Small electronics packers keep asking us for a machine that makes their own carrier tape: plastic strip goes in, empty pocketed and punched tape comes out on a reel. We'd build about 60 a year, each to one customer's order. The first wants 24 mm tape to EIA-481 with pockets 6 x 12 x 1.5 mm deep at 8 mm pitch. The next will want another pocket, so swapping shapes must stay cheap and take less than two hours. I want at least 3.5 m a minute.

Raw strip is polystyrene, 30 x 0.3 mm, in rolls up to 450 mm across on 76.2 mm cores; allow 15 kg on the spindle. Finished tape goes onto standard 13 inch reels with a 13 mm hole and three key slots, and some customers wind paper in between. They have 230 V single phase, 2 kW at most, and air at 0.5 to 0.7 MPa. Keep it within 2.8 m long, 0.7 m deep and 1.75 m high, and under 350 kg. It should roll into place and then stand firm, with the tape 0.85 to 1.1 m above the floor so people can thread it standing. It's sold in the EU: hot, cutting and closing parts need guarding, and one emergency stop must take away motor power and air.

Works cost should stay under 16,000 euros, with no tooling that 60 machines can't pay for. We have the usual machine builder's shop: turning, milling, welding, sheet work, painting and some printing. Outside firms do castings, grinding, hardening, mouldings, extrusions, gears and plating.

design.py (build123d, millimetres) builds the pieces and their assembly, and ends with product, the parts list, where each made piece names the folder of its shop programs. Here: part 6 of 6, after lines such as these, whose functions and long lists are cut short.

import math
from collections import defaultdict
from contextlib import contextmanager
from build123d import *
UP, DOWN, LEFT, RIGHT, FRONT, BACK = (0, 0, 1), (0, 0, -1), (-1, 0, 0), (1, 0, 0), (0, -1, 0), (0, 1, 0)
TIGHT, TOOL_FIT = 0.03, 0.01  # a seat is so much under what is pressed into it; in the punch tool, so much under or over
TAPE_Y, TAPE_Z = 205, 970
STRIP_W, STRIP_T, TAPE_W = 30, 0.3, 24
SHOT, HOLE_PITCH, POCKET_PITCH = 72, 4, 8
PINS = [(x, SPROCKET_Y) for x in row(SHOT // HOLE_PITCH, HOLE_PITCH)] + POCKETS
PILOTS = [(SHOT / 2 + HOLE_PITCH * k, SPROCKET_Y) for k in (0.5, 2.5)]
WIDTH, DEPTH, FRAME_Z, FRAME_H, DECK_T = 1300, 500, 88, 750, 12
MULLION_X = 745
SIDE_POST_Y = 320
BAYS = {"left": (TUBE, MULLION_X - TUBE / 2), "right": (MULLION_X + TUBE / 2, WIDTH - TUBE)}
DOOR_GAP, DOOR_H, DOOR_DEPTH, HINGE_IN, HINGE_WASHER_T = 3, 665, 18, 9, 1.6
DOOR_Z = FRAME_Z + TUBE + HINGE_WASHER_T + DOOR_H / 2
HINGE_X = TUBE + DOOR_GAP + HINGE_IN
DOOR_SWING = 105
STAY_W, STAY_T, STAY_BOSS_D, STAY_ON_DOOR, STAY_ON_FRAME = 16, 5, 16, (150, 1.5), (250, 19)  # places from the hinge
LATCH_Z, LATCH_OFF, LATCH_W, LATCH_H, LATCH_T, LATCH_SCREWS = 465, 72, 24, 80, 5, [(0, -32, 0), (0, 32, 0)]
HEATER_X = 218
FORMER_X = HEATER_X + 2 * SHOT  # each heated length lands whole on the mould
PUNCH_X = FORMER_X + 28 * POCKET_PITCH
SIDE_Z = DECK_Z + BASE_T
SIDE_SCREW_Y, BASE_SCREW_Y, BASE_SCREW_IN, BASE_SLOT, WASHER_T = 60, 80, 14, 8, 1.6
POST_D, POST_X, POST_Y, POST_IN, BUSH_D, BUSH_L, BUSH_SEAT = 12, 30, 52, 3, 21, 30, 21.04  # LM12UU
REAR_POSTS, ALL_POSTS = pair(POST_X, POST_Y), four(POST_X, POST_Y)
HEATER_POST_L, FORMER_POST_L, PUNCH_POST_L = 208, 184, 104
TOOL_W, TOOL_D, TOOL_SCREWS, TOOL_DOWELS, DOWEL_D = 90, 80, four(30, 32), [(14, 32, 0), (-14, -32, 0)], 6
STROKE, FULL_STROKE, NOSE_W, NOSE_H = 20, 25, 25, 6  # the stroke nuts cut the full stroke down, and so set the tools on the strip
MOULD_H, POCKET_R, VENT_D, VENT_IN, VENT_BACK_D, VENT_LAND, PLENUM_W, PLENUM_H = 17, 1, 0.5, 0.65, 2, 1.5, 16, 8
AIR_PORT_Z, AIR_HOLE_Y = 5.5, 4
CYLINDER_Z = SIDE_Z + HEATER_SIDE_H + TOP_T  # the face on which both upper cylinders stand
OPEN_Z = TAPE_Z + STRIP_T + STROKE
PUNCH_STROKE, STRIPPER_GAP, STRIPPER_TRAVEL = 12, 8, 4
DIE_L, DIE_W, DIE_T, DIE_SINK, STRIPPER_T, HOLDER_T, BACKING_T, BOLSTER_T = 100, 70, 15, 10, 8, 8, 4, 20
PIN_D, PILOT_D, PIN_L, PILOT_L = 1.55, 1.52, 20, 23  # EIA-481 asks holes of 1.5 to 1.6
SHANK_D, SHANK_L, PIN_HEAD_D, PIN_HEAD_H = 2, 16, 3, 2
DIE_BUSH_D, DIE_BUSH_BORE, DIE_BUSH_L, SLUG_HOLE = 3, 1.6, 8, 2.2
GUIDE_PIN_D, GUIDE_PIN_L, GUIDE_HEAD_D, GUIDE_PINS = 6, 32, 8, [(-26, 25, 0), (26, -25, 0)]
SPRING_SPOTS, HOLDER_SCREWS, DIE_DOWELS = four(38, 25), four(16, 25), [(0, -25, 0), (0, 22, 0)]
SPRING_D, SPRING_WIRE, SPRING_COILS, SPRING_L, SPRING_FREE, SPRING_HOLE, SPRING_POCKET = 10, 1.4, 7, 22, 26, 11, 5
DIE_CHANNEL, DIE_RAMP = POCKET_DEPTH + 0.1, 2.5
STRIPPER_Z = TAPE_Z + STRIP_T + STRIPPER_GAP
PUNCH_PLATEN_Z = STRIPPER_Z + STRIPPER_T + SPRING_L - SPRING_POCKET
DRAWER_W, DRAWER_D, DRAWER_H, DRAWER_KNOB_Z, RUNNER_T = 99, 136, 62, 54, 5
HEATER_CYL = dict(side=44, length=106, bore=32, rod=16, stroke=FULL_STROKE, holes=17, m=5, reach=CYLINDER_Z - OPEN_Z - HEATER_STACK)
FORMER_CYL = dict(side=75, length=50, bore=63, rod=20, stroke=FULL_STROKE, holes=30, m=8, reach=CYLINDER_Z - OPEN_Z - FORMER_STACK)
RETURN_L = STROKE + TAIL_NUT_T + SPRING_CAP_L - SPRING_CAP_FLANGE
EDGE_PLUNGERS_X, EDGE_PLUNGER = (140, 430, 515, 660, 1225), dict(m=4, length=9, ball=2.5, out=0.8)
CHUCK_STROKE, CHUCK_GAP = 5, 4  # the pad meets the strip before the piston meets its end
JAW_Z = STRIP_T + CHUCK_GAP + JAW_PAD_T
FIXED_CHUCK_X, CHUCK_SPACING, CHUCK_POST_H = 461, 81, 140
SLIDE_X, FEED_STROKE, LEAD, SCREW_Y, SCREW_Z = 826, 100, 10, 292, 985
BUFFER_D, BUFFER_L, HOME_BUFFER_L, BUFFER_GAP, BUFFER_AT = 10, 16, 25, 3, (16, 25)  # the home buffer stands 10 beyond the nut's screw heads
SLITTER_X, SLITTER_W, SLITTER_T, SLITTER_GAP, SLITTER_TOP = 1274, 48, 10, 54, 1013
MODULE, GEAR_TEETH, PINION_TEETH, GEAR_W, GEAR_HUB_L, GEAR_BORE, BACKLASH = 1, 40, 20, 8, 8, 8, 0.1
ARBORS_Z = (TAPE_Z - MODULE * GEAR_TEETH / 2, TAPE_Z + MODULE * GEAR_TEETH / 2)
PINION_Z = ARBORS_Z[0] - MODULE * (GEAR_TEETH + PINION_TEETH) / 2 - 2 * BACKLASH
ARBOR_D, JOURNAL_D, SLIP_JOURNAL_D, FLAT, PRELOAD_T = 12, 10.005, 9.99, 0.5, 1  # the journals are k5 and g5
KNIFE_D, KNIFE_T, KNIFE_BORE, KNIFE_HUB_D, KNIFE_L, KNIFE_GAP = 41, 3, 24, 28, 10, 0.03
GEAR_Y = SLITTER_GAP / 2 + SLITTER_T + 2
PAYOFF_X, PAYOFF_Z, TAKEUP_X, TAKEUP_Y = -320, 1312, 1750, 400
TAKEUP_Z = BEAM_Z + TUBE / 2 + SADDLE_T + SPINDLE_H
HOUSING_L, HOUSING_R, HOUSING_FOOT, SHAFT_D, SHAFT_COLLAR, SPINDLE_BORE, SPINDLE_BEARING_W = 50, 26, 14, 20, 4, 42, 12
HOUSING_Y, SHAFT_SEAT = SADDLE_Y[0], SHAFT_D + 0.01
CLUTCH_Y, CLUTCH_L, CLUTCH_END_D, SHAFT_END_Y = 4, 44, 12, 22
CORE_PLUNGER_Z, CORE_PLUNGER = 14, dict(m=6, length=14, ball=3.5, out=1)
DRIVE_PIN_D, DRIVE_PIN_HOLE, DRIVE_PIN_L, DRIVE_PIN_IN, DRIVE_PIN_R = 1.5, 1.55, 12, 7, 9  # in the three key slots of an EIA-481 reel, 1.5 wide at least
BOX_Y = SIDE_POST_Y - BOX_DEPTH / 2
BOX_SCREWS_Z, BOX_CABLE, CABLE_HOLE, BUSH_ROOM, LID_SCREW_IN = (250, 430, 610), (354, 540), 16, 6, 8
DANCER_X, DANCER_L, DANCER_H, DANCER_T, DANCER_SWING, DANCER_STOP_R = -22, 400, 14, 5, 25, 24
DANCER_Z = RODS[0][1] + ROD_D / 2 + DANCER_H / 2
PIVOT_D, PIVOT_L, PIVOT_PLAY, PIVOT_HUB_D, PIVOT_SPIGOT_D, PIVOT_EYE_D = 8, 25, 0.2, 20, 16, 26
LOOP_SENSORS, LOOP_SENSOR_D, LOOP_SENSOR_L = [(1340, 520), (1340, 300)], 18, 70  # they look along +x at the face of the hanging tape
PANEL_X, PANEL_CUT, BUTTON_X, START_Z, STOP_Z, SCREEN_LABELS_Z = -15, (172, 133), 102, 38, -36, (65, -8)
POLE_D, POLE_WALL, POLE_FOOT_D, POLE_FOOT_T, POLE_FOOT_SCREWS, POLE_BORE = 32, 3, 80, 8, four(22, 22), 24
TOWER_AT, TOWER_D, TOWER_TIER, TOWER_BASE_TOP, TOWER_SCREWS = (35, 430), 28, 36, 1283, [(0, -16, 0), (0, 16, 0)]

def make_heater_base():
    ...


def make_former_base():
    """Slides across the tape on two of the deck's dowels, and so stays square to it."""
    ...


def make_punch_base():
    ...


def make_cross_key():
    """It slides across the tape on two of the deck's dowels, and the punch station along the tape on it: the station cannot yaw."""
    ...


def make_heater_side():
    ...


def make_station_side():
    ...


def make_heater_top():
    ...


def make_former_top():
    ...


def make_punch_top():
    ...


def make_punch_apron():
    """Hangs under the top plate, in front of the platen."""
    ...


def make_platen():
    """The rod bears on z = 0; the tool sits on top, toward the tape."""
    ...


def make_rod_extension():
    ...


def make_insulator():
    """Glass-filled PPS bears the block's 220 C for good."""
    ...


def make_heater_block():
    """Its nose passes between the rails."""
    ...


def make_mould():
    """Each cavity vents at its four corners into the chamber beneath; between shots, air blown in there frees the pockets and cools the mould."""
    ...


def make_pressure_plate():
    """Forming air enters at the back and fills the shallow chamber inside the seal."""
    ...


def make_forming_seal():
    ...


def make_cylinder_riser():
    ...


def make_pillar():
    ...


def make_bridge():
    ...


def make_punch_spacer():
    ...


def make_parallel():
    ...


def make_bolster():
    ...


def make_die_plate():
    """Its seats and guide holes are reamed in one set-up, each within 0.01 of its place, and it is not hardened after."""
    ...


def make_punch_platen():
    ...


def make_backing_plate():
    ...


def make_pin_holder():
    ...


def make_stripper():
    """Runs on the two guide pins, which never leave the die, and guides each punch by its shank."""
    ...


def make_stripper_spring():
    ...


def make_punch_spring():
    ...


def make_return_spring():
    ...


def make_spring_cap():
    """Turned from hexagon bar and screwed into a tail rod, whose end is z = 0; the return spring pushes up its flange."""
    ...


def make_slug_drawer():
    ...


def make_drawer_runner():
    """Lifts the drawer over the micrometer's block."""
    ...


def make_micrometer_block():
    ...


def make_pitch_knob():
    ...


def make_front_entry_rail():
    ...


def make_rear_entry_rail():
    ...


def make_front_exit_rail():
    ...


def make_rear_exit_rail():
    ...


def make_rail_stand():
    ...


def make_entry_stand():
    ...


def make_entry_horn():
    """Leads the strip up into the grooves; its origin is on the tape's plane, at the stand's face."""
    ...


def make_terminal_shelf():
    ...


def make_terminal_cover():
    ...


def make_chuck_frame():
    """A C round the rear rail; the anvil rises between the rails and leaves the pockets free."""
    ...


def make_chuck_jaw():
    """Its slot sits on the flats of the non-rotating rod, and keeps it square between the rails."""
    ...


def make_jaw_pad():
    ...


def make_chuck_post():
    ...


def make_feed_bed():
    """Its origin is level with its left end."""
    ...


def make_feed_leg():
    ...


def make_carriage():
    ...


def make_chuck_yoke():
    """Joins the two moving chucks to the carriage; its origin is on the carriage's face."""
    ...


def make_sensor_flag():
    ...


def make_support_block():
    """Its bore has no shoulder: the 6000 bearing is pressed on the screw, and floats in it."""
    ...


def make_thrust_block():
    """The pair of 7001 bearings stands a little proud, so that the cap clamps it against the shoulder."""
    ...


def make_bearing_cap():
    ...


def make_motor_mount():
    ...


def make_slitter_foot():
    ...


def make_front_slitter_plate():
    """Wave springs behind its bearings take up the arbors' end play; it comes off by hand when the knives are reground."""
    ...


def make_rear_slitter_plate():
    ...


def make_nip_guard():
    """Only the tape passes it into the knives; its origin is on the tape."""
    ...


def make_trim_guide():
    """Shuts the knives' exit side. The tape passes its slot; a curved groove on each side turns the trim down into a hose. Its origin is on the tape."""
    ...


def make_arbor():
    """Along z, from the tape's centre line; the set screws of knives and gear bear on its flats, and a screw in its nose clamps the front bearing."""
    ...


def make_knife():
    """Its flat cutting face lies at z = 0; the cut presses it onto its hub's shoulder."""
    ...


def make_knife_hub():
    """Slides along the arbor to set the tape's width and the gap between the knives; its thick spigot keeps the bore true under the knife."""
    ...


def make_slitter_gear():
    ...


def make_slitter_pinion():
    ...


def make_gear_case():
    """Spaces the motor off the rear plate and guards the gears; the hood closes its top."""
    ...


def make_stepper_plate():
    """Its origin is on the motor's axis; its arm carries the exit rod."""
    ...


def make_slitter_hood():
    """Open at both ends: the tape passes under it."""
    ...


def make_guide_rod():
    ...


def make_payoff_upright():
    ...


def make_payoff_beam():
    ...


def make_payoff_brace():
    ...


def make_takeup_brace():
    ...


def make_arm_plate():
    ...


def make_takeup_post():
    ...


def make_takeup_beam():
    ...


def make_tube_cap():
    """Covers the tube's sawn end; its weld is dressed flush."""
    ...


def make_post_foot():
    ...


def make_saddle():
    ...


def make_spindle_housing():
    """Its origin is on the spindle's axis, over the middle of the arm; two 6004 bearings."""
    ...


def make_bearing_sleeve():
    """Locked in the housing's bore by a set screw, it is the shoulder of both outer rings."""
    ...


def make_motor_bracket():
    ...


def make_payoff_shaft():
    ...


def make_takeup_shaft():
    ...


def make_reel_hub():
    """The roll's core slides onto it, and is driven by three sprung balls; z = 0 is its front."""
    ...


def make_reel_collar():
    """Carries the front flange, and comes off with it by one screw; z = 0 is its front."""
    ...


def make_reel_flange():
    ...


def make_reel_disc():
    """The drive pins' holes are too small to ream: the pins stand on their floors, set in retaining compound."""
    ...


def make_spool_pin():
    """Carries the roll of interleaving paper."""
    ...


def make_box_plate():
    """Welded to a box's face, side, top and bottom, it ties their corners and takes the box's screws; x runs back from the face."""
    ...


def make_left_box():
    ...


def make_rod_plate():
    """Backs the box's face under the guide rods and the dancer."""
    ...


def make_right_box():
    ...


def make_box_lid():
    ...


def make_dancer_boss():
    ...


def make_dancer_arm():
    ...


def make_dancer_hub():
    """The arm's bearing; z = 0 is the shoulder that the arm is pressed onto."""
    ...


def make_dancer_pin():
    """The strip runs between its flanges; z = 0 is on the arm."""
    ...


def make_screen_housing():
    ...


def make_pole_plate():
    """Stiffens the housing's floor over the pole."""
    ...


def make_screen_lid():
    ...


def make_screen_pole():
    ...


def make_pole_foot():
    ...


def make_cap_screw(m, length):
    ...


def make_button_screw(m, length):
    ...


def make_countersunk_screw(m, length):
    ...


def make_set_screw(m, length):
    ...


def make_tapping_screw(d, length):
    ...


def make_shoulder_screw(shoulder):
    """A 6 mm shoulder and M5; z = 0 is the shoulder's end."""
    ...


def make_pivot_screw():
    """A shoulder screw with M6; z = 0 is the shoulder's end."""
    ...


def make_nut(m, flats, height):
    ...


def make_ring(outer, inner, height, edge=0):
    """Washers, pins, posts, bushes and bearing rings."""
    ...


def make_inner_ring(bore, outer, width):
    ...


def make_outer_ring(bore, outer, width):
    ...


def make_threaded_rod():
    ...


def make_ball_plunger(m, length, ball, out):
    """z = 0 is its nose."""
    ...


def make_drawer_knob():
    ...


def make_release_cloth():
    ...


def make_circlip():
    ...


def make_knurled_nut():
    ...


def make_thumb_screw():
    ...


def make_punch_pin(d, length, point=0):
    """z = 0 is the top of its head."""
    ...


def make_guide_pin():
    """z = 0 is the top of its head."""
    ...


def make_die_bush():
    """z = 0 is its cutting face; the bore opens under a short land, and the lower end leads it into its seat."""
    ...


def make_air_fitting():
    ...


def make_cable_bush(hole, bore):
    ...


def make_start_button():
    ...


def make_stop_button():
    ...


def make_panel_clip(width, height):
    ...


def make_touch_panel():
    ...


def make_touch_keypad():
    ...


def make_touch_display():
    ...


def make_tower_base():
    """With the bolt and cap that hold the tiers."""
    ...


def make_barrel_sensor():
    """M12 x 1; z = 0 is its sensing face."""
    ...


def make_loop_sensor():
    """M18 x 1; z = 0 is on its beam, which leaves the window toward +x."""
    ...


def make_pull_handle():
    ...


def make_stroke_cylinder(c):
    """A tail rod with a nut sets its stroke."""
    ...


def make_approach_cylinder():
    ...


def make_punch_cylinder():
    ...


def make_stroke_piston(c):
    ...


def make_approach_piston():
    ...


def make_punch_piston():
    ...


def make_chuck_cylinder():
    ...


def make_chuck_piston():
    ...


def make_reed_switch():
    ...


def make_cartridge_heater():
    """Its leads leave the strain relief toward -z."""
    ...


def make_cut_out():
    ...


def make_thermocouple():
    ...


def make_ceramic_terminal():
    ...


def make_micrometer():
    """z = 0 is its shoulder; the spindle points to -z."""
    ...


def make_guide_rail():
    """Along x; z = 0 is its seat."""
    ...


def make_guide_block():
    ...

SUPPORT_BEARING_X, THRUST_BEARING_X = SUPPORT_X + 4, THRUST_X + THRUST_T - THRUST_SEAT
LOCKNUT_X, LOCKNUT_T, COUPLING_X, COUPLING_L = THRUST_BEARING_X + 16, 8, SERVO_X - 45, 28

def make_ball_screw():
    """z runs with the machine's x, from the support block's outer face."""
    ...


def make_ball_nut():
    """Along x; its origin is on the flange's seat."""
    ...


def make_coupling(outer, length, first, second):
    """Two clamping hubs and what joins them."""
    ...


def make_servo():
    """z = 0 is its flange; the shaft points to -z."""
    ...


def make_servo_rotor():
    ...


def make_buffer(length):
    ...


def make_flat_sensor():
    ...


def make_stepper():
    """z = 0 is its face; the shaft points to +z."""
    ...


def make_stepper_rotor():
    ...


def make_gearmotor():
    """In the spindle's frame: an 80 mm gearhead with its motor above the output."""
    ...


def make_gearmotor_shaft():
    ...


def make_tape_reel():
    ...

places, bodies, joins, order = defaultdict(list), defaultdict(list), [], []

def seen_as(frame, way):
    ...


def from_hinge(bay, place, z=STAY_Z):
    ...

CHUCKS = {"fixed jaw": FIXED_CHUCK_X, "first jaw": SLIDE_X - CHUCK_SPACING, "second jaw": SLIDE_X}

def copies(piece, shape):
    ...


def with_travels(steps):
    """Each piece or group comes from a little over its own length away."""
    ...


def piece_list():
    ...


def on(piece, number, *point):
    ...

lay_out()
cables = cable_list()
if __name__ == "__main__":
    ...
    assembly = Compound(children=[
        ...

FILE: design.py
        *copies("Heater base", make_heater_base()),  # Heater base
        *copies("Heater cylinder", make_stroke_cylinder(HEATER_CYL)),  # Heater cylinder
        *copies("Heater piston", make_stroke_piston(HEATER_CYL)),  # Heater piston
        *copies("Heater switch", make_reed_switch()),  # Heater switch
        *copies("Heater post", make_ring(POST_D, 0, HEATER_POST_L, 0.6)),  # Heater post
        *copies("Rod extension", make_rod_extension()),  # Rod extension
        *copies("Platen", make_platen()),  # Platen
        *copies("Ball bush", make_ring(BUSH_D, POST_D + 0.04, BUSH_L, 0.4)),  # Ball bush
        *copies("Heater block", make_heater_block()),  # Heater block
        *copies("Release cloth", make_release_cloth()),  # Release cloth
        *copies("Cartridge heater", make_cartridge_heater()),  # Cartridge heater
        *copies("Thermocouple", make_thermocouple()),  # Thermocouple
        *copies("Thermal cutout", make_cut_out()),  # Thermal cutout
        *copies("Toothed washer M4", make_ring(8, 4.3, 0.5)),  # Toothed washer M4
        *copies("Insulator", make_insulator()),  # Insulator
        *copies("Washer M4", make_ring(9, 4.3, 0.8)),  # Washer M4
        *copies("Heater side", make_heater_side()),  # Heater side
        *copies("Heater top", make_heater_top()),  # Heater top
        *copies("Former base", make_former_base()),  # Former base
        *copies("Former cylinder", make_stroke_cylinder(FORMER_CYL)),  # Former cylinder
        *copies("Former piston", make_stroke_piston(FORMER_CYL)),  # Former piston
        *copies("Former switch", make_reed_switch()),  # Former switch
        *copies("Former post", make_ring(POST_D, 0, FORMER_POST_L, 0.6)),  # Former post
        *copies("Dowel", make_ring(DOWEL_D, 0, 20, 0.6)),  # Dowel
        *copies("Mould", make_mould()),  # Mould
        *copies("Station side", make_station_side()),  # Station side
        *copies("Cylinder riser", make_cylinder_riser()),  # Cylinder riser
        *copies("Former top", make_former_top()),  # Former top
        *copies("Pressure plate", make_pressure_plate()),  # Pressure plate
        *copies("Forming seal", make_forming_seal()),  # Forming seal
        *copies("Air fitting", make_air_fitting()),  # Air fitting
        *copies("Pillar", make_pillar()),  # Pillar
        *copies("Bridge", make_bridge()),  # Bridge
        *copies("Approach cylinder", make_approach_cylinder()),  # Approach cylinder
        *copies("Approach piston", make_approach_piston()),  # Approach piston
        *copies("Punch base", make_punch_base()),  # Punch base
        *copies("Cross key", make_cross_key()),  # Cross key
        *copies("Drawer runner", make_drawer_runner()),  # Drawer runner
        *copies("Parallel", make_parallel()),  # Parallel
        *copies("Bolster", make_bolster()),  # Bolster
        *copies("Punch post", make_ring(POST_D, 0, PUNCH_POST_L, 0.6)),  # Punch post
        *copies("Die plate", make_die_plate()),  # Die plate
        *copies("Die bush", make_die_bush()),  # Die bush
        *copies("Punch top", make_punch_top()),  # Punch top
        *copies("Punch apron", make_punch_apron()),  # Punch apron
        *copies("Punch spacer", make_punch_spacer()),  # Punch spacer
        *copies("Punch cylinder", make_punch_cylinder()),  # Punch cylinder
        *copies("Punch piston", make_punch_piston()),  # Punch piston
        *copies("Punch switch", make_reed_switch()),  # Punch switch
        *copies("Punch platen", make_punch_platen()),  # Punch platen
        *copies("Pin holder", make_pin_holder()),  # Pin holder
        *copies("Guide pin", make_guide_pin()),  # Guide pin
        *copies("Punch pin", make_punch_pin(PIN_D, PIN_L)),  # Punch pin
        *copies("Pilot", make_punch_pin(PILOT_D, PILOT_L, 1.5)),  # Pilot
        *copies("Backing plate", make_backing_plate()),  # Backing plate
        *copies("Stripper spring", make_stripper_spring()),  # Stripper spring
        *copies("Punch spring", make_punch_spring()),  # Punch spring
        *copies("Return spring", make_return_spring()),  # Return spring
        *copies("Spring cap", make_spring_cap()),  # Spring cap
        *copies("Stripper", make_stripper()),  # Stripper
        *copies("Stripper screw", make_shoulder_screw(25)),  # Stripper screw
        *copies("Slug drawer", make_slug_drawer()),  # Slug drawer
        *copies("Drawer knob", make_drawer_knob()),  # Drawer knob
        *copies("Micrometer block", make_micrometer_block()),  # Micrometer block
        *copies("Micrometer", make_micrometer()),  # Micrometer
        *copies("Entry stand", make_entry_stand()),  # Entry stand
        *copies("Terminal shelf", make_terminal_shelf()),  # Terminal shelf
        *copies("Ceramic terminal", make_ceramic_terminal()),  # Ceramic terminal
        *copies("Terminal cover", make_terminal_cover()),  # Terminal cover
        *copies("Entry horn", make_entry_horn()),  # Entry horn
        *copies("Rail stand", make_rail_stand()),  # Rail stand
        *copies("Pitch screw", make_threaded_rod()),  # Pitch screw
        *copies("Lock nut", make_nut(10, 16, 8.4)),  # Lock nut
        *copies("Pitch knob", make_pitch_knob()),  # Pitch knob
        *copies("Feed bed", make_feed_bed()),  # Feed bed
        *copies("Guide rail", make_guide_rail()),  # Guide rail
        *copies("Guide block", make_guide_block()),  # Guide block
        *copies("Carriage", make_carriage()),  # Carriage
        *copies("Ball screw", make_ball_screw()),  # Ball screw
        *copies("Ball nut", make_ball_nut()),  # Ball nut
        *copies("Support block", make_support_block()),  # Support block
        *copies("Home buffer", make_buffer(HOME_BUFFER_L)),  # Home buffer
        *copies("Buffer", make_buffer(BUFFER_L)),  # Buffer
        *copies("Thrust block", make_thrust_block()),  # Thrust block
        *copies("Bearing 6000 inner ring", make_inner_ring(10, 26, 8)),  # Bearing 6000 inner ring
        *copies("Bearing 6000 outer ring", make_outer_ring(10, 26, 8)),  # Bearing 6000 outer ring
        *copies("Bearing 7001 inner ring", make_inner_ring(12, 28, 8)),  # Bearing 7001 inner ring
        *copies("Bearing 7001 outer ring", make_outer_ring(12, 28, 8)),  # Bearing 7001 outer ring
        *copies("Bearing nut", make_nut(12, 17, LOCKNUT_T)),  # Bearing nut
        *copies("Bearing cap", make_bearing_cap()),  # Bearing cap
        *copies("Servo coupling", make_coupling(30, COUPLING_L, 10, 14)),  # Servo coupling
        *copies("Motor mount", make_motor_mount()),  # Motor mount
        *copies("Servo rotor", make_servo_rotor()),  # Servo rotor
        *copies("Servo stator", make_servo()),  # Servo stator
        *copies("Slide sensor", make_flat_sensor()),  # Slide sensor
        *copies("Sensor flag", make_sensor_flag()),  # Sensor flag
        *copies("Chuck yoke", make_chuck_yoke()),  # Chuck yoke
        *copies("Chuck frame", make_chuck_frame()),  # Chuck frame
        *copies("Chuck cylinder", make_chuck_cylinder()),  # Chuck cylinder
        *copies("Chuck piston", make_chuck_piston()),  # Chuck piston
        *copies("Chuck switch", make_reed_switch()),  # Chuck switch
        *copies("Chuck jaw", make_chuck_jaw()),  # Chuck jaw
        *copies("Jaw pad", make_jaw_pad()),  # Jaw pad
        *copies("Feed leg", make_feed_leg()),  # Feed leg
        *copies("Chuck post", make_chuck_post()),  # Chuck post
        *copies("Front entry rail", make_front_entry_rail()),  # Front entry rail
        *copies("Rear entry rail", make_rear_entry_rail()),  # Rear entry rail
        *copies("Front exit rail", make_front_exit_rail()),  # Front exit rail
        *copies("Rear exit rail", make_rear_exit_rail()),  # Rear exit rail
        *copies("Edge plunger", make_ball_plunger(**EDGE_PLUNGER)),  # Edge plunger
        *copies("Rear slitter plate", make_rear_slitter_plate()),  # Rear slitter plate
        *copies("Bearing 6900 inner ring", make_inner_ring(10, 22, 6)),  # Bearing 6900 inner ring
        *copies("Bearing 6900 outer ring", make_outer_ring(10, 22, 6)),  # Bearing 6900 outer ring
        *copies("Arbor", make_arbor()),  # Arbor
        *copies("Knife", make_knife()),  # Knife
        *copies("Knife hub", make_knife_hub()),  # Knife hub
        *copies("Front slitter plate", make_front_slitter_plate()),  # Front slitter plate
        *copies("Bearing spring", make_ring(21.6, 18.2, PRELOAD_T)),  # Bearing spring
        *copies("Slitter foot", make_slitter_foot()),  # Slitter foot
        *copies("Nip guard", make_nip_guard()),  # Nip guard
        *copies("Trim guide", make_trim_guide()),  # Trim guide
        *copies("Slitter gear", make_slitter_gear()),  # Slitter gear
        *copies("Gear case", make_gear_case()),  # Gear case
        *copies("Stepper plate", make_stepper_plate()),  # Stepper plate
        *copies("Stepper stator", make_stepper()),  # Stepper stator
        *copies("Stepper rotor", make_stepper_rotor()),  # Stepper rotor
        *copies("Slitter pinion", make_slitter_pinion()),  # Slitter pinion
        *copies("Guide rod", make_guide_rod()),  # Guide rod
        *copies("Slitter hood", make_slitter_hood()),  # Slitter hood
        *copies("Payoff upright", make_payoff_upright()),  # Payoff upright
        *copies("Payoff beam", make_payoff_beam()),  # Payoff beam
        *copies("Payoff brace", make_payoff_brace()),  # Payoff brace
        *copies("Arm plate", make_arm_plate()),  # Arm plate
        *copies("Saddle", make_saddle()),  # Saddle
        *copies("Cable bush", make_cable_bush(CABLE_HOLE, 12.5)),  # Cable bush
        *copies("Spindle housing", make_spindle_housing()),  # Spindle housing
        *copies("Bearing sleeve", make_bearing_sleeve()),  # Bearing sleeve
        *copies("Bearing 6004 inner ring", make_inner_ring(20, 42, 12)),  # Bearing 6004 inner ring
        *copies("Bearing 6004 outer ring", make_outer_ring(20, 42, 12)),  # Bearing 6004 outer ring
        *copies("Payoff shaft", make_payoff_shaft()),  # Payoff shaft
        *copies("Circlip", make_circlip()),  # Circlip
        *copies("Slip clutch", make_coupling(40, CLUTCH_L, CLUTCH_END_D, 10)),  # Slip clutch
        *copies("Motor bracket", make_motor_bracket()),  # Motor bracket

        *copies("Gearmotor shaft", make_gearmotor_shaft()),  # Gearmotor shaft
        *copies("Gearmotor", make_gearmotor()),  # Gearmotor
        *copies("Reel hub", make_reel_hub()),  # Reel hub
        *copies("Core plunger", make_ball_plunger(**CORE_PLUNGER)),  # Core plunger
        *copies("Reel flange", make_reel_flange()),  # Reel flange
        *copies("Wave washer", make_ring(8, 4.3, 0.5)),  # Wave washer
        *copies("Reel collar", make_reel_collar()),  # Reel collar
        *copies("Takeup post", make_takeup_post()),  # Takeup post
        *copies("Post foot", make_post_foot()),  # Post foot
        *copies("Toothed washer M8", make_ring(15, 8.4, 0.8)),  # Toothed washer M8
        *copies("Tube cap", make_tube_cap()),  # Tube cap
        *copies("Takeup beam", make_takeup_beam()),  # Takeup beam
        *copies("Takeup brace", make_takeup_brace()),  # Takeup brace
        *copies("Pole bush", make_cable_bush(POLE_BORE, 21.5)),  # Pole bush
        *copies("Takeup shaft", make_takeup_shaft()),  # Takeup shaft
        *copies("Reel disc", make_reel_disc()),  # Reel disc
        *copies("Drive pin", make_ring(DRIVE_PIN_D, 0, DRIVE_PIN_L, 0.15)),  # Drive pin
        *copies("Tape reel", make_tape_reel()),  # Tape reel
        *copies("Reel nut", make_knurled_nut()),  # Reel nut
        *copies("Spool pin", make_spool_pin()),  # Spool pin
        *copies("Thumb screw", make_thumb_screw()),  # Thumb screw
        *copies("Left box", make_left_box()),  # Left box
        *copies("Box plate", make_box_plate()),  # Box plate
        *copies("Rod plate", make_rod_plate()),  # Rod plate
        *copies("Dancer boss", make_dancer_boss()),  # Dancer boss
        *copies("Pull handle", make_pull_handle()),  # Pull handle
        *copies("Dancer sensor", make_barrel_sensor()),  # Dancer sensor
        *copies("Sensor nut", make_nut(12, 18, 6)),  # Sensor nut
        *copies("Dancer arm", make_dancer_arm()),  # Dancer arm
        *copies("Dancer hub", make_dancer_hub()),  # Dancer hub
        *copies("Pivot screw", make_pivot_screw()),  # Pivot screw
        *copies("Dancer pin", make_dancer_pin()),  # Dancer pin
        *copies("Right box", make_right_box()),  # Right box
        *copies("Loop sensor", make_loop_sensor()),  # Loop sensor
        *copies("Loop sensor nut", make_nut(LOOP_SENSOR_D, 24, 4)),  # Loop sensor nut
        *copies("Box lid", make_box_lid()),  # Box lid
        *copies("Tapping screw", make_tapping_screw(4.2, 9.5)),  # Tapping screw
        *copies("Screen pole", make_screen_pole()),  # Screen pole
        *copies("Screen housing", make_screen_housing()),  # Screen housing
        *copies("Pole foot", make_pole_foot()),  # Pole foot
        *copies("Pole plate", make_pole_plate()),  # Pole plate
        *copies("Touch panel", make_touch_panel()),  # Touch panel
        *copies("Touch keypad", make_touch_keypad()),  # Touch keypad
        *copies("Touch display", make_touch_display()),  # Touch display
        *copies("Screen clip", make_panel_clip(*PANEL_CUT)),  # Screen clip
        *copies("Start button", make_start_button()),  # Start button
        *copies("Stop button", make_stop_button()),  # Stop button
        *copies("Screen lid", make_screen_lid()),  # Screen lid
        *copies("Green lamp", make_ring(TOWER_D, 6, TOWER_TIER, 0.8)),  # Green lamp
        *copies("Amber lamp", make_ring(TOWER_D, 6, TOWER_TIER, 0.8)),  # Amber lamp
        *copies("Red lamp", make_ring(TOWER_D, 6, TOWER_TIER, 0.8)),  # Red lamp
        *copies("Tower base", make_tower_base()),  # Tower base
        *copies("Button screw M4x6", make_button_screw(4, 6)),  # Button screw M4x6
        *copies("Button screw M4x8", make_button_screw(4, 8)),  # Button screw M4x8
        *copies("Button screw M4x10", make_button_screw(4, 10)),  # Button screw M4x10
        *copies("Button screw M4x12", make_button_screw(4, 12)),  # Button screw M4x12
        *copies("Button screw M4x16", make_button_screw(4, 16)),  # Button screw M4x16
        *copies("Button screw M5x10", make_button_screw(5, 10)),  # Button screw M5x10
        *copies("Button screw M5x12", make_button_screw(5, 12)),  # Button screw M5x12
        *copies("Cap screw M3x8", make_cap_screw(3, 8)),  # Cap screw M3x8
        *copies("Cap screw M3x10", make_cap_screw(3, 10)),  # Cap screw M3x10
        *copies("Cap screw M3x12", make_cap_screw(3, 12)),  # Cap screw M3x12
        *copies("Cap screw M4x12", make_cap_screw(4, 12)),  # Cap screw M4x12
        *copies("Cap screw M4x16", make_cap_screw(4, 16)),  # Cap screw M4x16
        *copies("Cap screw M4x20", make_cap_screw(4, 20)),  # Cap screw M4x20
        *copies("Cap screw M4x25", make_cap_screw(4, 25)),  # Cap screw M4x25
        *copies("Cap screw M4x30", make_cap_screw(4, 30)),  # Cap screw M4x30
        *copies("Cap screw M5x12", make_cap_screw(5, 12)),  # Cap screw M5x12
        *copies("Cap screw M5x16", make_cap_screw(5, 16)),  # Cap screw M5x16
        *copies("Cap screw M5x20", make_cap_screw(5, 20)),  # Cap screw M5x20
        *copies("Cap screw M5x35", make_cap_screw(5, 35)),  # Cap screw M5x35
        *copies("Cap screw M5x55", make_cap_screw(5, 55)),  # Cap screw M5x55
        *copies("Cap screw M6x10", make_cap_screw(6, 10)),  # Cap screw M6x10
        *copies("Cap screw M6x12", make_cap_screw(6, 12)),  # Cap screw M6x12
        *copies("Cap screw M6x16", make_cap_screw(6, 16)),  # Cap screw M6x16
        *copies("Cap screw M6x20", make_cap_screw(6, 20)),  # Cap screw M6x20
        *copies("Cap screw M6x25", make_cap_screw(6, 25)),  # Cap screw M6x25
        *copies("Cap screw M6x30", make_cap_screw(6, 30)),  # Cap screw M6x30
        *copies("Cap screw M8x12", make_cap_screw(8, 12)),  # Cap screw M8x12
        *copies("Cap screw M8x20", make_cap_screw(8, 20)),  # Cap screw M8x20
        *copies("Cap screw M8x25", make_cap_screw(8, 25)),  # Cap screw M8x25
        *copies("Cap screw M8x45", make_cap_screw(8, 45)),  # Cap screw M8x45
        *copies("Cap screw M8x70", make_cap_screw(8, 70)),  # Cap screw M8x70
        *copies("Cap screw M10x100", make_cap_screw(10, 100)),  # Cap screw M10x100
        *copies("Countersunk screw M4x12", make_countersunk_screw(4, 12)),  # Countersunk screw M4x12
        *copies("Countersunk screw M8x20", make_countersunk_screw(8, 20)),  # Countersunk screw M8x20
        *copies("Set screw M4x5", make_set_screw(4, 5)),  # Set screw M4x5
        *copies("Set screw M4x10", make_set_screw(4, 10)),  # Set screw M4x10
        *copies("Set screw M5x5", make_set_screw(5, 5)),  # Set screw M5x5
        *copies("Set screw M5x8", make_set_screw(5, 8)),  # Set screw M5x8
        *copies("Set screw M6x10", make_set_screw(6, 10)),  # Set screw M6x10
    ])

    def slide(name, on, moves, at, axis, stroke, overrun=0):
        return {"name": name, "type": "slide", "on": on, "moves": moves, "at": at, "axis": axis, "range": [-overrun, stroke + overrun]}

    def hinge(name, on, moves, at, axis, **more):
        return {"name": name, "type": "hinge", "on": on, "moves": moves, "at": at, "axis": axis, **more}

    def drive(joint, fixed, moving, rated, peak, speed, brake=False):
        return {"joint": joint, "by": [fixed, moving], "rated": rated, "peak": peak, "speed": speed, "brake": brake}

    def shot(number):
        """One cycle: pull the strip on by a shot, hold it, and heat, form and punch while the slide returns."""
        tools = lambda shut: {"upper heater": shut * STROKE, "lower heater": shut * STROKE, "forming ram": shut * STROKE, "mould lift": shut * STROKE, "punch": shut * PUNCH_STROKE}
        return [
            ({"first chuck": CHUCK_GAP, "second chuck": CHUCK_GAP, "fixed chuck": 0}, 0.1),
            ({"feed": SHOT, "slitter": round(math.degrees(2 * SHOT / KNIFE_D)) * number, "dancer": DANCER_SWING / 2}, 0.4),
            ({"fixed chuck": CHUCK_GAP, **tools(1)}, 0.25),
            ({"first chuck": 0, "second chuck": 0}, 0.1),
            ({"feed": 0, "dancer": 0}, 0.4),
            (tools(0), 0.25),
        ]

    def show(shots):
        moves, clock = [], 0
        for move, seconds in (part for number in range(shots) for part in shot(number + 1)):
            clock += seconds
            moves.append({"move": {**move, "pay-off": round(-28 * clock, 1), "take-up": round(40 * clock, 1)}, "seconds": seconds})
        return moves

    with_travels(order)
    product = {
        "name": "Flat-die carrier tape forming machine",
        "yearly": 60,
        "pieces": piece_list(),
        "bodies": dict(bodies),
        "joins": joins,
        "joints": [
            hinge("pay-off", "frame", "pay-off", (PAYOFF_X, SIDE_POST_Y + HOUSING_Y + HOUSING_L / 2, PAYOFF_Z), BACK),
            hinge("dancer", "frame", "dancer", (DANCER_X, BOX_Y - WASHER_T - PIVOT_L / 2, DANCER_Z), BACK, range=[0, DANCER_SWING], holds_by="load"),
            slide("upper heater", "frame", "upper heater", (HEATER_X, TAPE_Y, OPEN_Z), DOWN, STROKE),
            slide("lower heater", "frame", "lower heater", (HEATER_X, TAPE_Y, TAPE_Z - STROKE), UP, STROKE),
            slide("forming ram", "frame", "forming ram", (FORMER_X, TAPE_Y, OPEN_Z), DOWN, STROKE),
            slide("mould lift", "frame", "mould", (FORMER_X, TAPE_Y, TAPE_Z - STROKE), UP, STROKE),
            slide("fixed chuck", "frame", "fixed jaw", (FIXED_CHUCK_X, TAPE_Y, TAPE_Z + JAW_Z), DOWN, CHUCK_GAP + STRIP_T),
            slide("punch", "frame", "punch", (PUNCH_X, TAPE_Y, PUNCH_PLATEN_Z), DOWN, PUNCH_STROKE),
            slide("stripper", "punch", "stripper", (PUNCH_X, TAPE_Y, STRIPPER_Z), UP, STRIPPER_TRAVEL),
            {**slide("drawer", "frame", "drawer", (PUNCH_X, TAPE_Y, SIDE_Z + RUNNER_T), FRONT, DRAWER_D + 4), "comes_out": True, "holds_by": "hand"},
            slide("feed", "frame", "slide", (SLIDE_X, SCREW_Y, SCREW_Z), RIGHT, FEED_STROKE, BUFFER_GAP),
            hinge("feed screw", "frame", "feed screw", (THRUST_BEARING_X, SCREW_Y, SCREW_Z), RIGHT),
            slide("first chuck", "slide", "first jaw", (CHUCKS["first jaw"], TAPE_Y, TAPE_Z + JAW_Z), DOWN, CHUCK_GAP + STRIP_T),
            slide("second chuck", "slide", "second jaw", (SLIDE_X, TAPE_Y, TAPE_Z + JAW_Z), DOWN, CHUCK_GAP + STRIP_T),
            hinge("slitter", "frame", "lower knives", (SLITTER_X, TAPE_Y, ARBORS_Z[0]), BACK),
            hinge("upper knives", "frame", "upper knives", (SLITTER_X, TAPE_Y, ARBORS_Z[1]), BACK),
            hinge("slitter pinion", "frame", "slitter pinion", (SLITTER_X, TAPE_Y + GEAR_Y, PINION_Z), BACK),
            hinge("take-up", "frame", "take-up", (TAKEUP_X, TAKEUP_Y + HOUSING_Y + HOUSING_L / 2, TAKEUP_Z), BACK),
            hinge("left door", "frame", "left door", (HINGE_X, HINGE_IN, DOOR_Z), DOWN, range=[0, DOOR_SWING], after={"left latch": 90}, holds_by="hand"),
            hinge("right door", "frame", "right door", (WIDTH - HINGE_X, HINGE_IN, DOOR_Z), UP, range=[0, DOOR_SWING], after={"right latch": 90}, holds_by="hand"),
            *[hinge(f"{bay} stay", f"{bay} door", f"{bay} stay", from_hinge(bay, STAY_ON_DOOR), UP) for bay in BAYS],
            hinge("left latch", "left door", "left latch", (MULLION_X - LATCH_OFF, 0, LATCH_Z), BACK, holds_by=["Latch body-1", "Latch spindle-1"]),
            hinge("right latch", "right door", "right latch", (MULLION_X + LATCH_OFF, 0, LATCH_Z), FRONT, holds_by=["Latch body-2", "Latch spindle-2"]),
        ],
        "stops": [
            {"joint": "dancer", "at": 0, "between": ["Dancer arm-1", "Guide rod-2"]},
            {"joint": "dancer", "at": DANCER_SWING, "between": ["Dancer arm-1", "Hinge screw-9"]},
            {"joint": "drawer", "at": 0, "between": ["Slug drawer-1", "Cap screw M6x12-1"]},
            {"joint": "left door", "at": 0, "between": ["Left door-1", "Keeper-1"]},
            {"joint": "right door", "at": 0, "between": ["Right door-1", "Keeper-2"]},
            {"joint": "left door", "at": DOOR_SWING, "between": ["Door stay-1", "Hinge screw-4"]},
            {"joint": "right door", "at": DOOR_SWING, "between": ["Door stay-2", "Hinge screw-8"]},
        ],
        "loops": [{"between": [f"{bay} stay", "frame"], "at": from_hinge(bay, STAY_ON_FRAME), "axis": UP, "type": "slot", "along": seen_as(stay, RIGHT)}
                  for bay, stay in zip(BAYS, places["Door stay"])],
        "couples": [
            {"follows": "feed screw", "drive": "feed", "ratio": -360 / LEAD, "between": ["Ball screw-1", "Ball nut-1"], "unit": True},
            {"follows": "upper knives", "drive": "slitter", "ratio": -1, "between": ["Slitter gear-1", "Slitter gear-2"]},
            {"follows": "slitter pinion", "drive": "slitter", "ratio": -GEAR_TEETH / PINION_TEETH, "between": ["Slitter pinion-1", "Slitter gear-2"]},
        ],
        "followers": [{"joint": "stripper", "between": ["Stripper-1", "Die plate-1"], "toward": -1}],
        "springs": [{"copy": f"Stripper spring-{k}", "from": ["stripper", (PUNCH_X + x, TAPE_Y + y, STRIPPER_Z + STRIPPER_T)], "to": ["punch", (PUNCH_X + x, TAPE_Y + y, PUNCH_PLATEN_Z + SPRING_POCKET)]}
                    for k, (x, y, _) in enumerate(SPRING_SPOTS, 1)]
                   + [{"copy": f"Punch spring-{k}", "from": ["frame", (PUNCH_X + x, TAPE_Y + y, TAPE_Z - DIE_T)], "to": ["punch", (PUNCH_X + x, TAPE_Y + y, PUNCH_PLATEN_Z)]}
                      for k, (x, y, _) in enumerate(ALL_POSTS, 1)]
                   + [{"copy": f"Return spring-{k}", "from": ["frame", (x, TAPE_Y, CYLINDER_Z + c["length"])], "to": [body, (x, TAPE_Y, CYLINDER_Z + c["length"] + RETURN_L)]}
                      for k, (x, c, body) in enumerate(((HEATER_X, HEATER_CYL, "upper heater"), (FORMER_X, FORMER_CYL, "forming ram")), 1)],
        "drives": [
            drive("pay-off", "Gearmotor-1", "Gearmotor shaft-1", 1, 2, 132, True),
            drive("upper heater", "Heater cylinder-2", "Heater piston-2", 400, 410, 150),
            drive("lower heater", "Heater cylinder-1", "Heater piston-1", 400, 410, 150),
            drive("forming ram", "Former cylinder-2", "Former piston-2", 1500, 1800, 200),
            drive("mould lift", "Former cylinder-1", "Former piston-1", 1500, 1800, 200),
            drive("fixed chuck", "Chuck cylinder-3", "Chuck piston-3", 150, 185, 80),
            drive("punch", "Punch cylinder-1", "Punch piston-1", 3900, 4700, 150),
            drive("feed", "Servo stator-1", "Servo rotor-1", 700, 2100, 400),
            drive("first chuck", "Chuck cylinder-1", "Chuck piston-1", 150, 185, 80),
            drive("second chuck", "Chuck cylinder-2", "Chuck piston-2", 150, 185, 80),
            drive("slitter", "Stepper stator-1", "Stepper rotor-1", 0.8, 1, 1125),
            drive("take-up", "Gearmotor-2", "Gearmotor shaft-2", 2, 2, 132, True),
        ],
        "tools": [{"on": "Chuck frame-2", "at": (SLIDE_X, TAPE_Y - TAPE_W / 2 + 3, TAPE_Z), "payload_kg": 2}],
        "carries": [{"on": ["Reel hub-1"], "newtons": 150}],
        # Rails: 230 V 16 A from the plug through the main breaker to four 6 A branches: the 24 V 5 A supply, the servo drive
        # (8.5 A peak, by contactor 1), the heaters (2 x 1.7 A, by contactor 2) and the two reel motors (0.25 A each, by contactor 1's other two poles).
        # 24 V by three fuses: PLC with screen, sensors and fan (1.2 A); stop relay with contactors, valves and lamps (1.6 A); stepper drive (1.2 A).
        # Servo and its encoder: servo drive, a cable each. Stepper and its encoder: stepper drive. Both drives take the PLC's pulse outputs.
        # Reel motors: a solid-state relay each, switched by the PLC from the dancer sensor and the two loop sensors; their friction brakes need no output.
        # Heaters: a solid-state relay a zone, switched by the door's controllers from the thermocouples. A bimetal cut-out on each block,
        # in series with the controllers' alarm contacts, lies in the 24 V coil circuit of contactor 2.
        # Reed switches (open and shut on each tool, gripped on each chuck), slide sensors, pressure switch, selectors and start button: PLC inputs. Valves and tower light: PLC outputs. Fan: 24 V.
        # The stop button feeds the two-channel stop relay, which drops both contactors, the stepper's supply and the dump valve.
        "cables": cables,
        "order": order,
        "show": show(4),
        # The pins have 0.025 a side in their bushes, so the three plates of the punch tool hold their holes to a zone of 0.02
        "tolerances": {name: {"general": "ISO 2768-mK", "features": [{"at": (x, y, z), "d": d, "position": 0.02} for d, spots in holes for x, y, *_ in spots]}
                       for name, z, holes in (("Die plate", DIE_T - DIE_CHANNEL - 1, [(DIE_BUSH_D - TOOL_FIT, PINS), (GUIDE_PIN_D + TOOL_FIT, GUIDE_PINS)]),
                                              ("Stripper", STRIPPER_T / 2, [(SHANK_D + TOOL_FIT, PINS + PILOTS), (GUIDE_PIN_D + TOOL_FIT, GUIDE_PINS)]),
                                              ("Pin holder", 1, [(SHANK_D, PINS + PILOTS), (GUIDE_PIN_D - TOOL_FIT, GUIDE_PINS)]))},
        # The blocks run at the cartridges' heat; their air cylinders, behind the insulators, are reckoned to reach 45 and 55 C
        "spec": {"grams": 300000, "volts": 230, "watts": 2000, "hot": {**{f"Cartridge heater-{k}": 220 for k in range(1, 5)}, "Heater block-1": 220, "Heater block-2": 220, "Heater cylinder-1": 45, "Heater cylinder-2": 55},
                 "flows": [{"of": "air", "bar": 6, "in": on("Air fitting", 2, 0, 0, 6), "out": on("Pressure plate", 1, 0, AIR_HOLE_Y, MOULD_H - 2), "bore": 2.5}],
                 "loads": [{"on": "Die plate-1", "newtons": 3900, "way": DOWN}, {"on": "Mould-1", "newtons": 1500, "way": DOWN}]},
    }
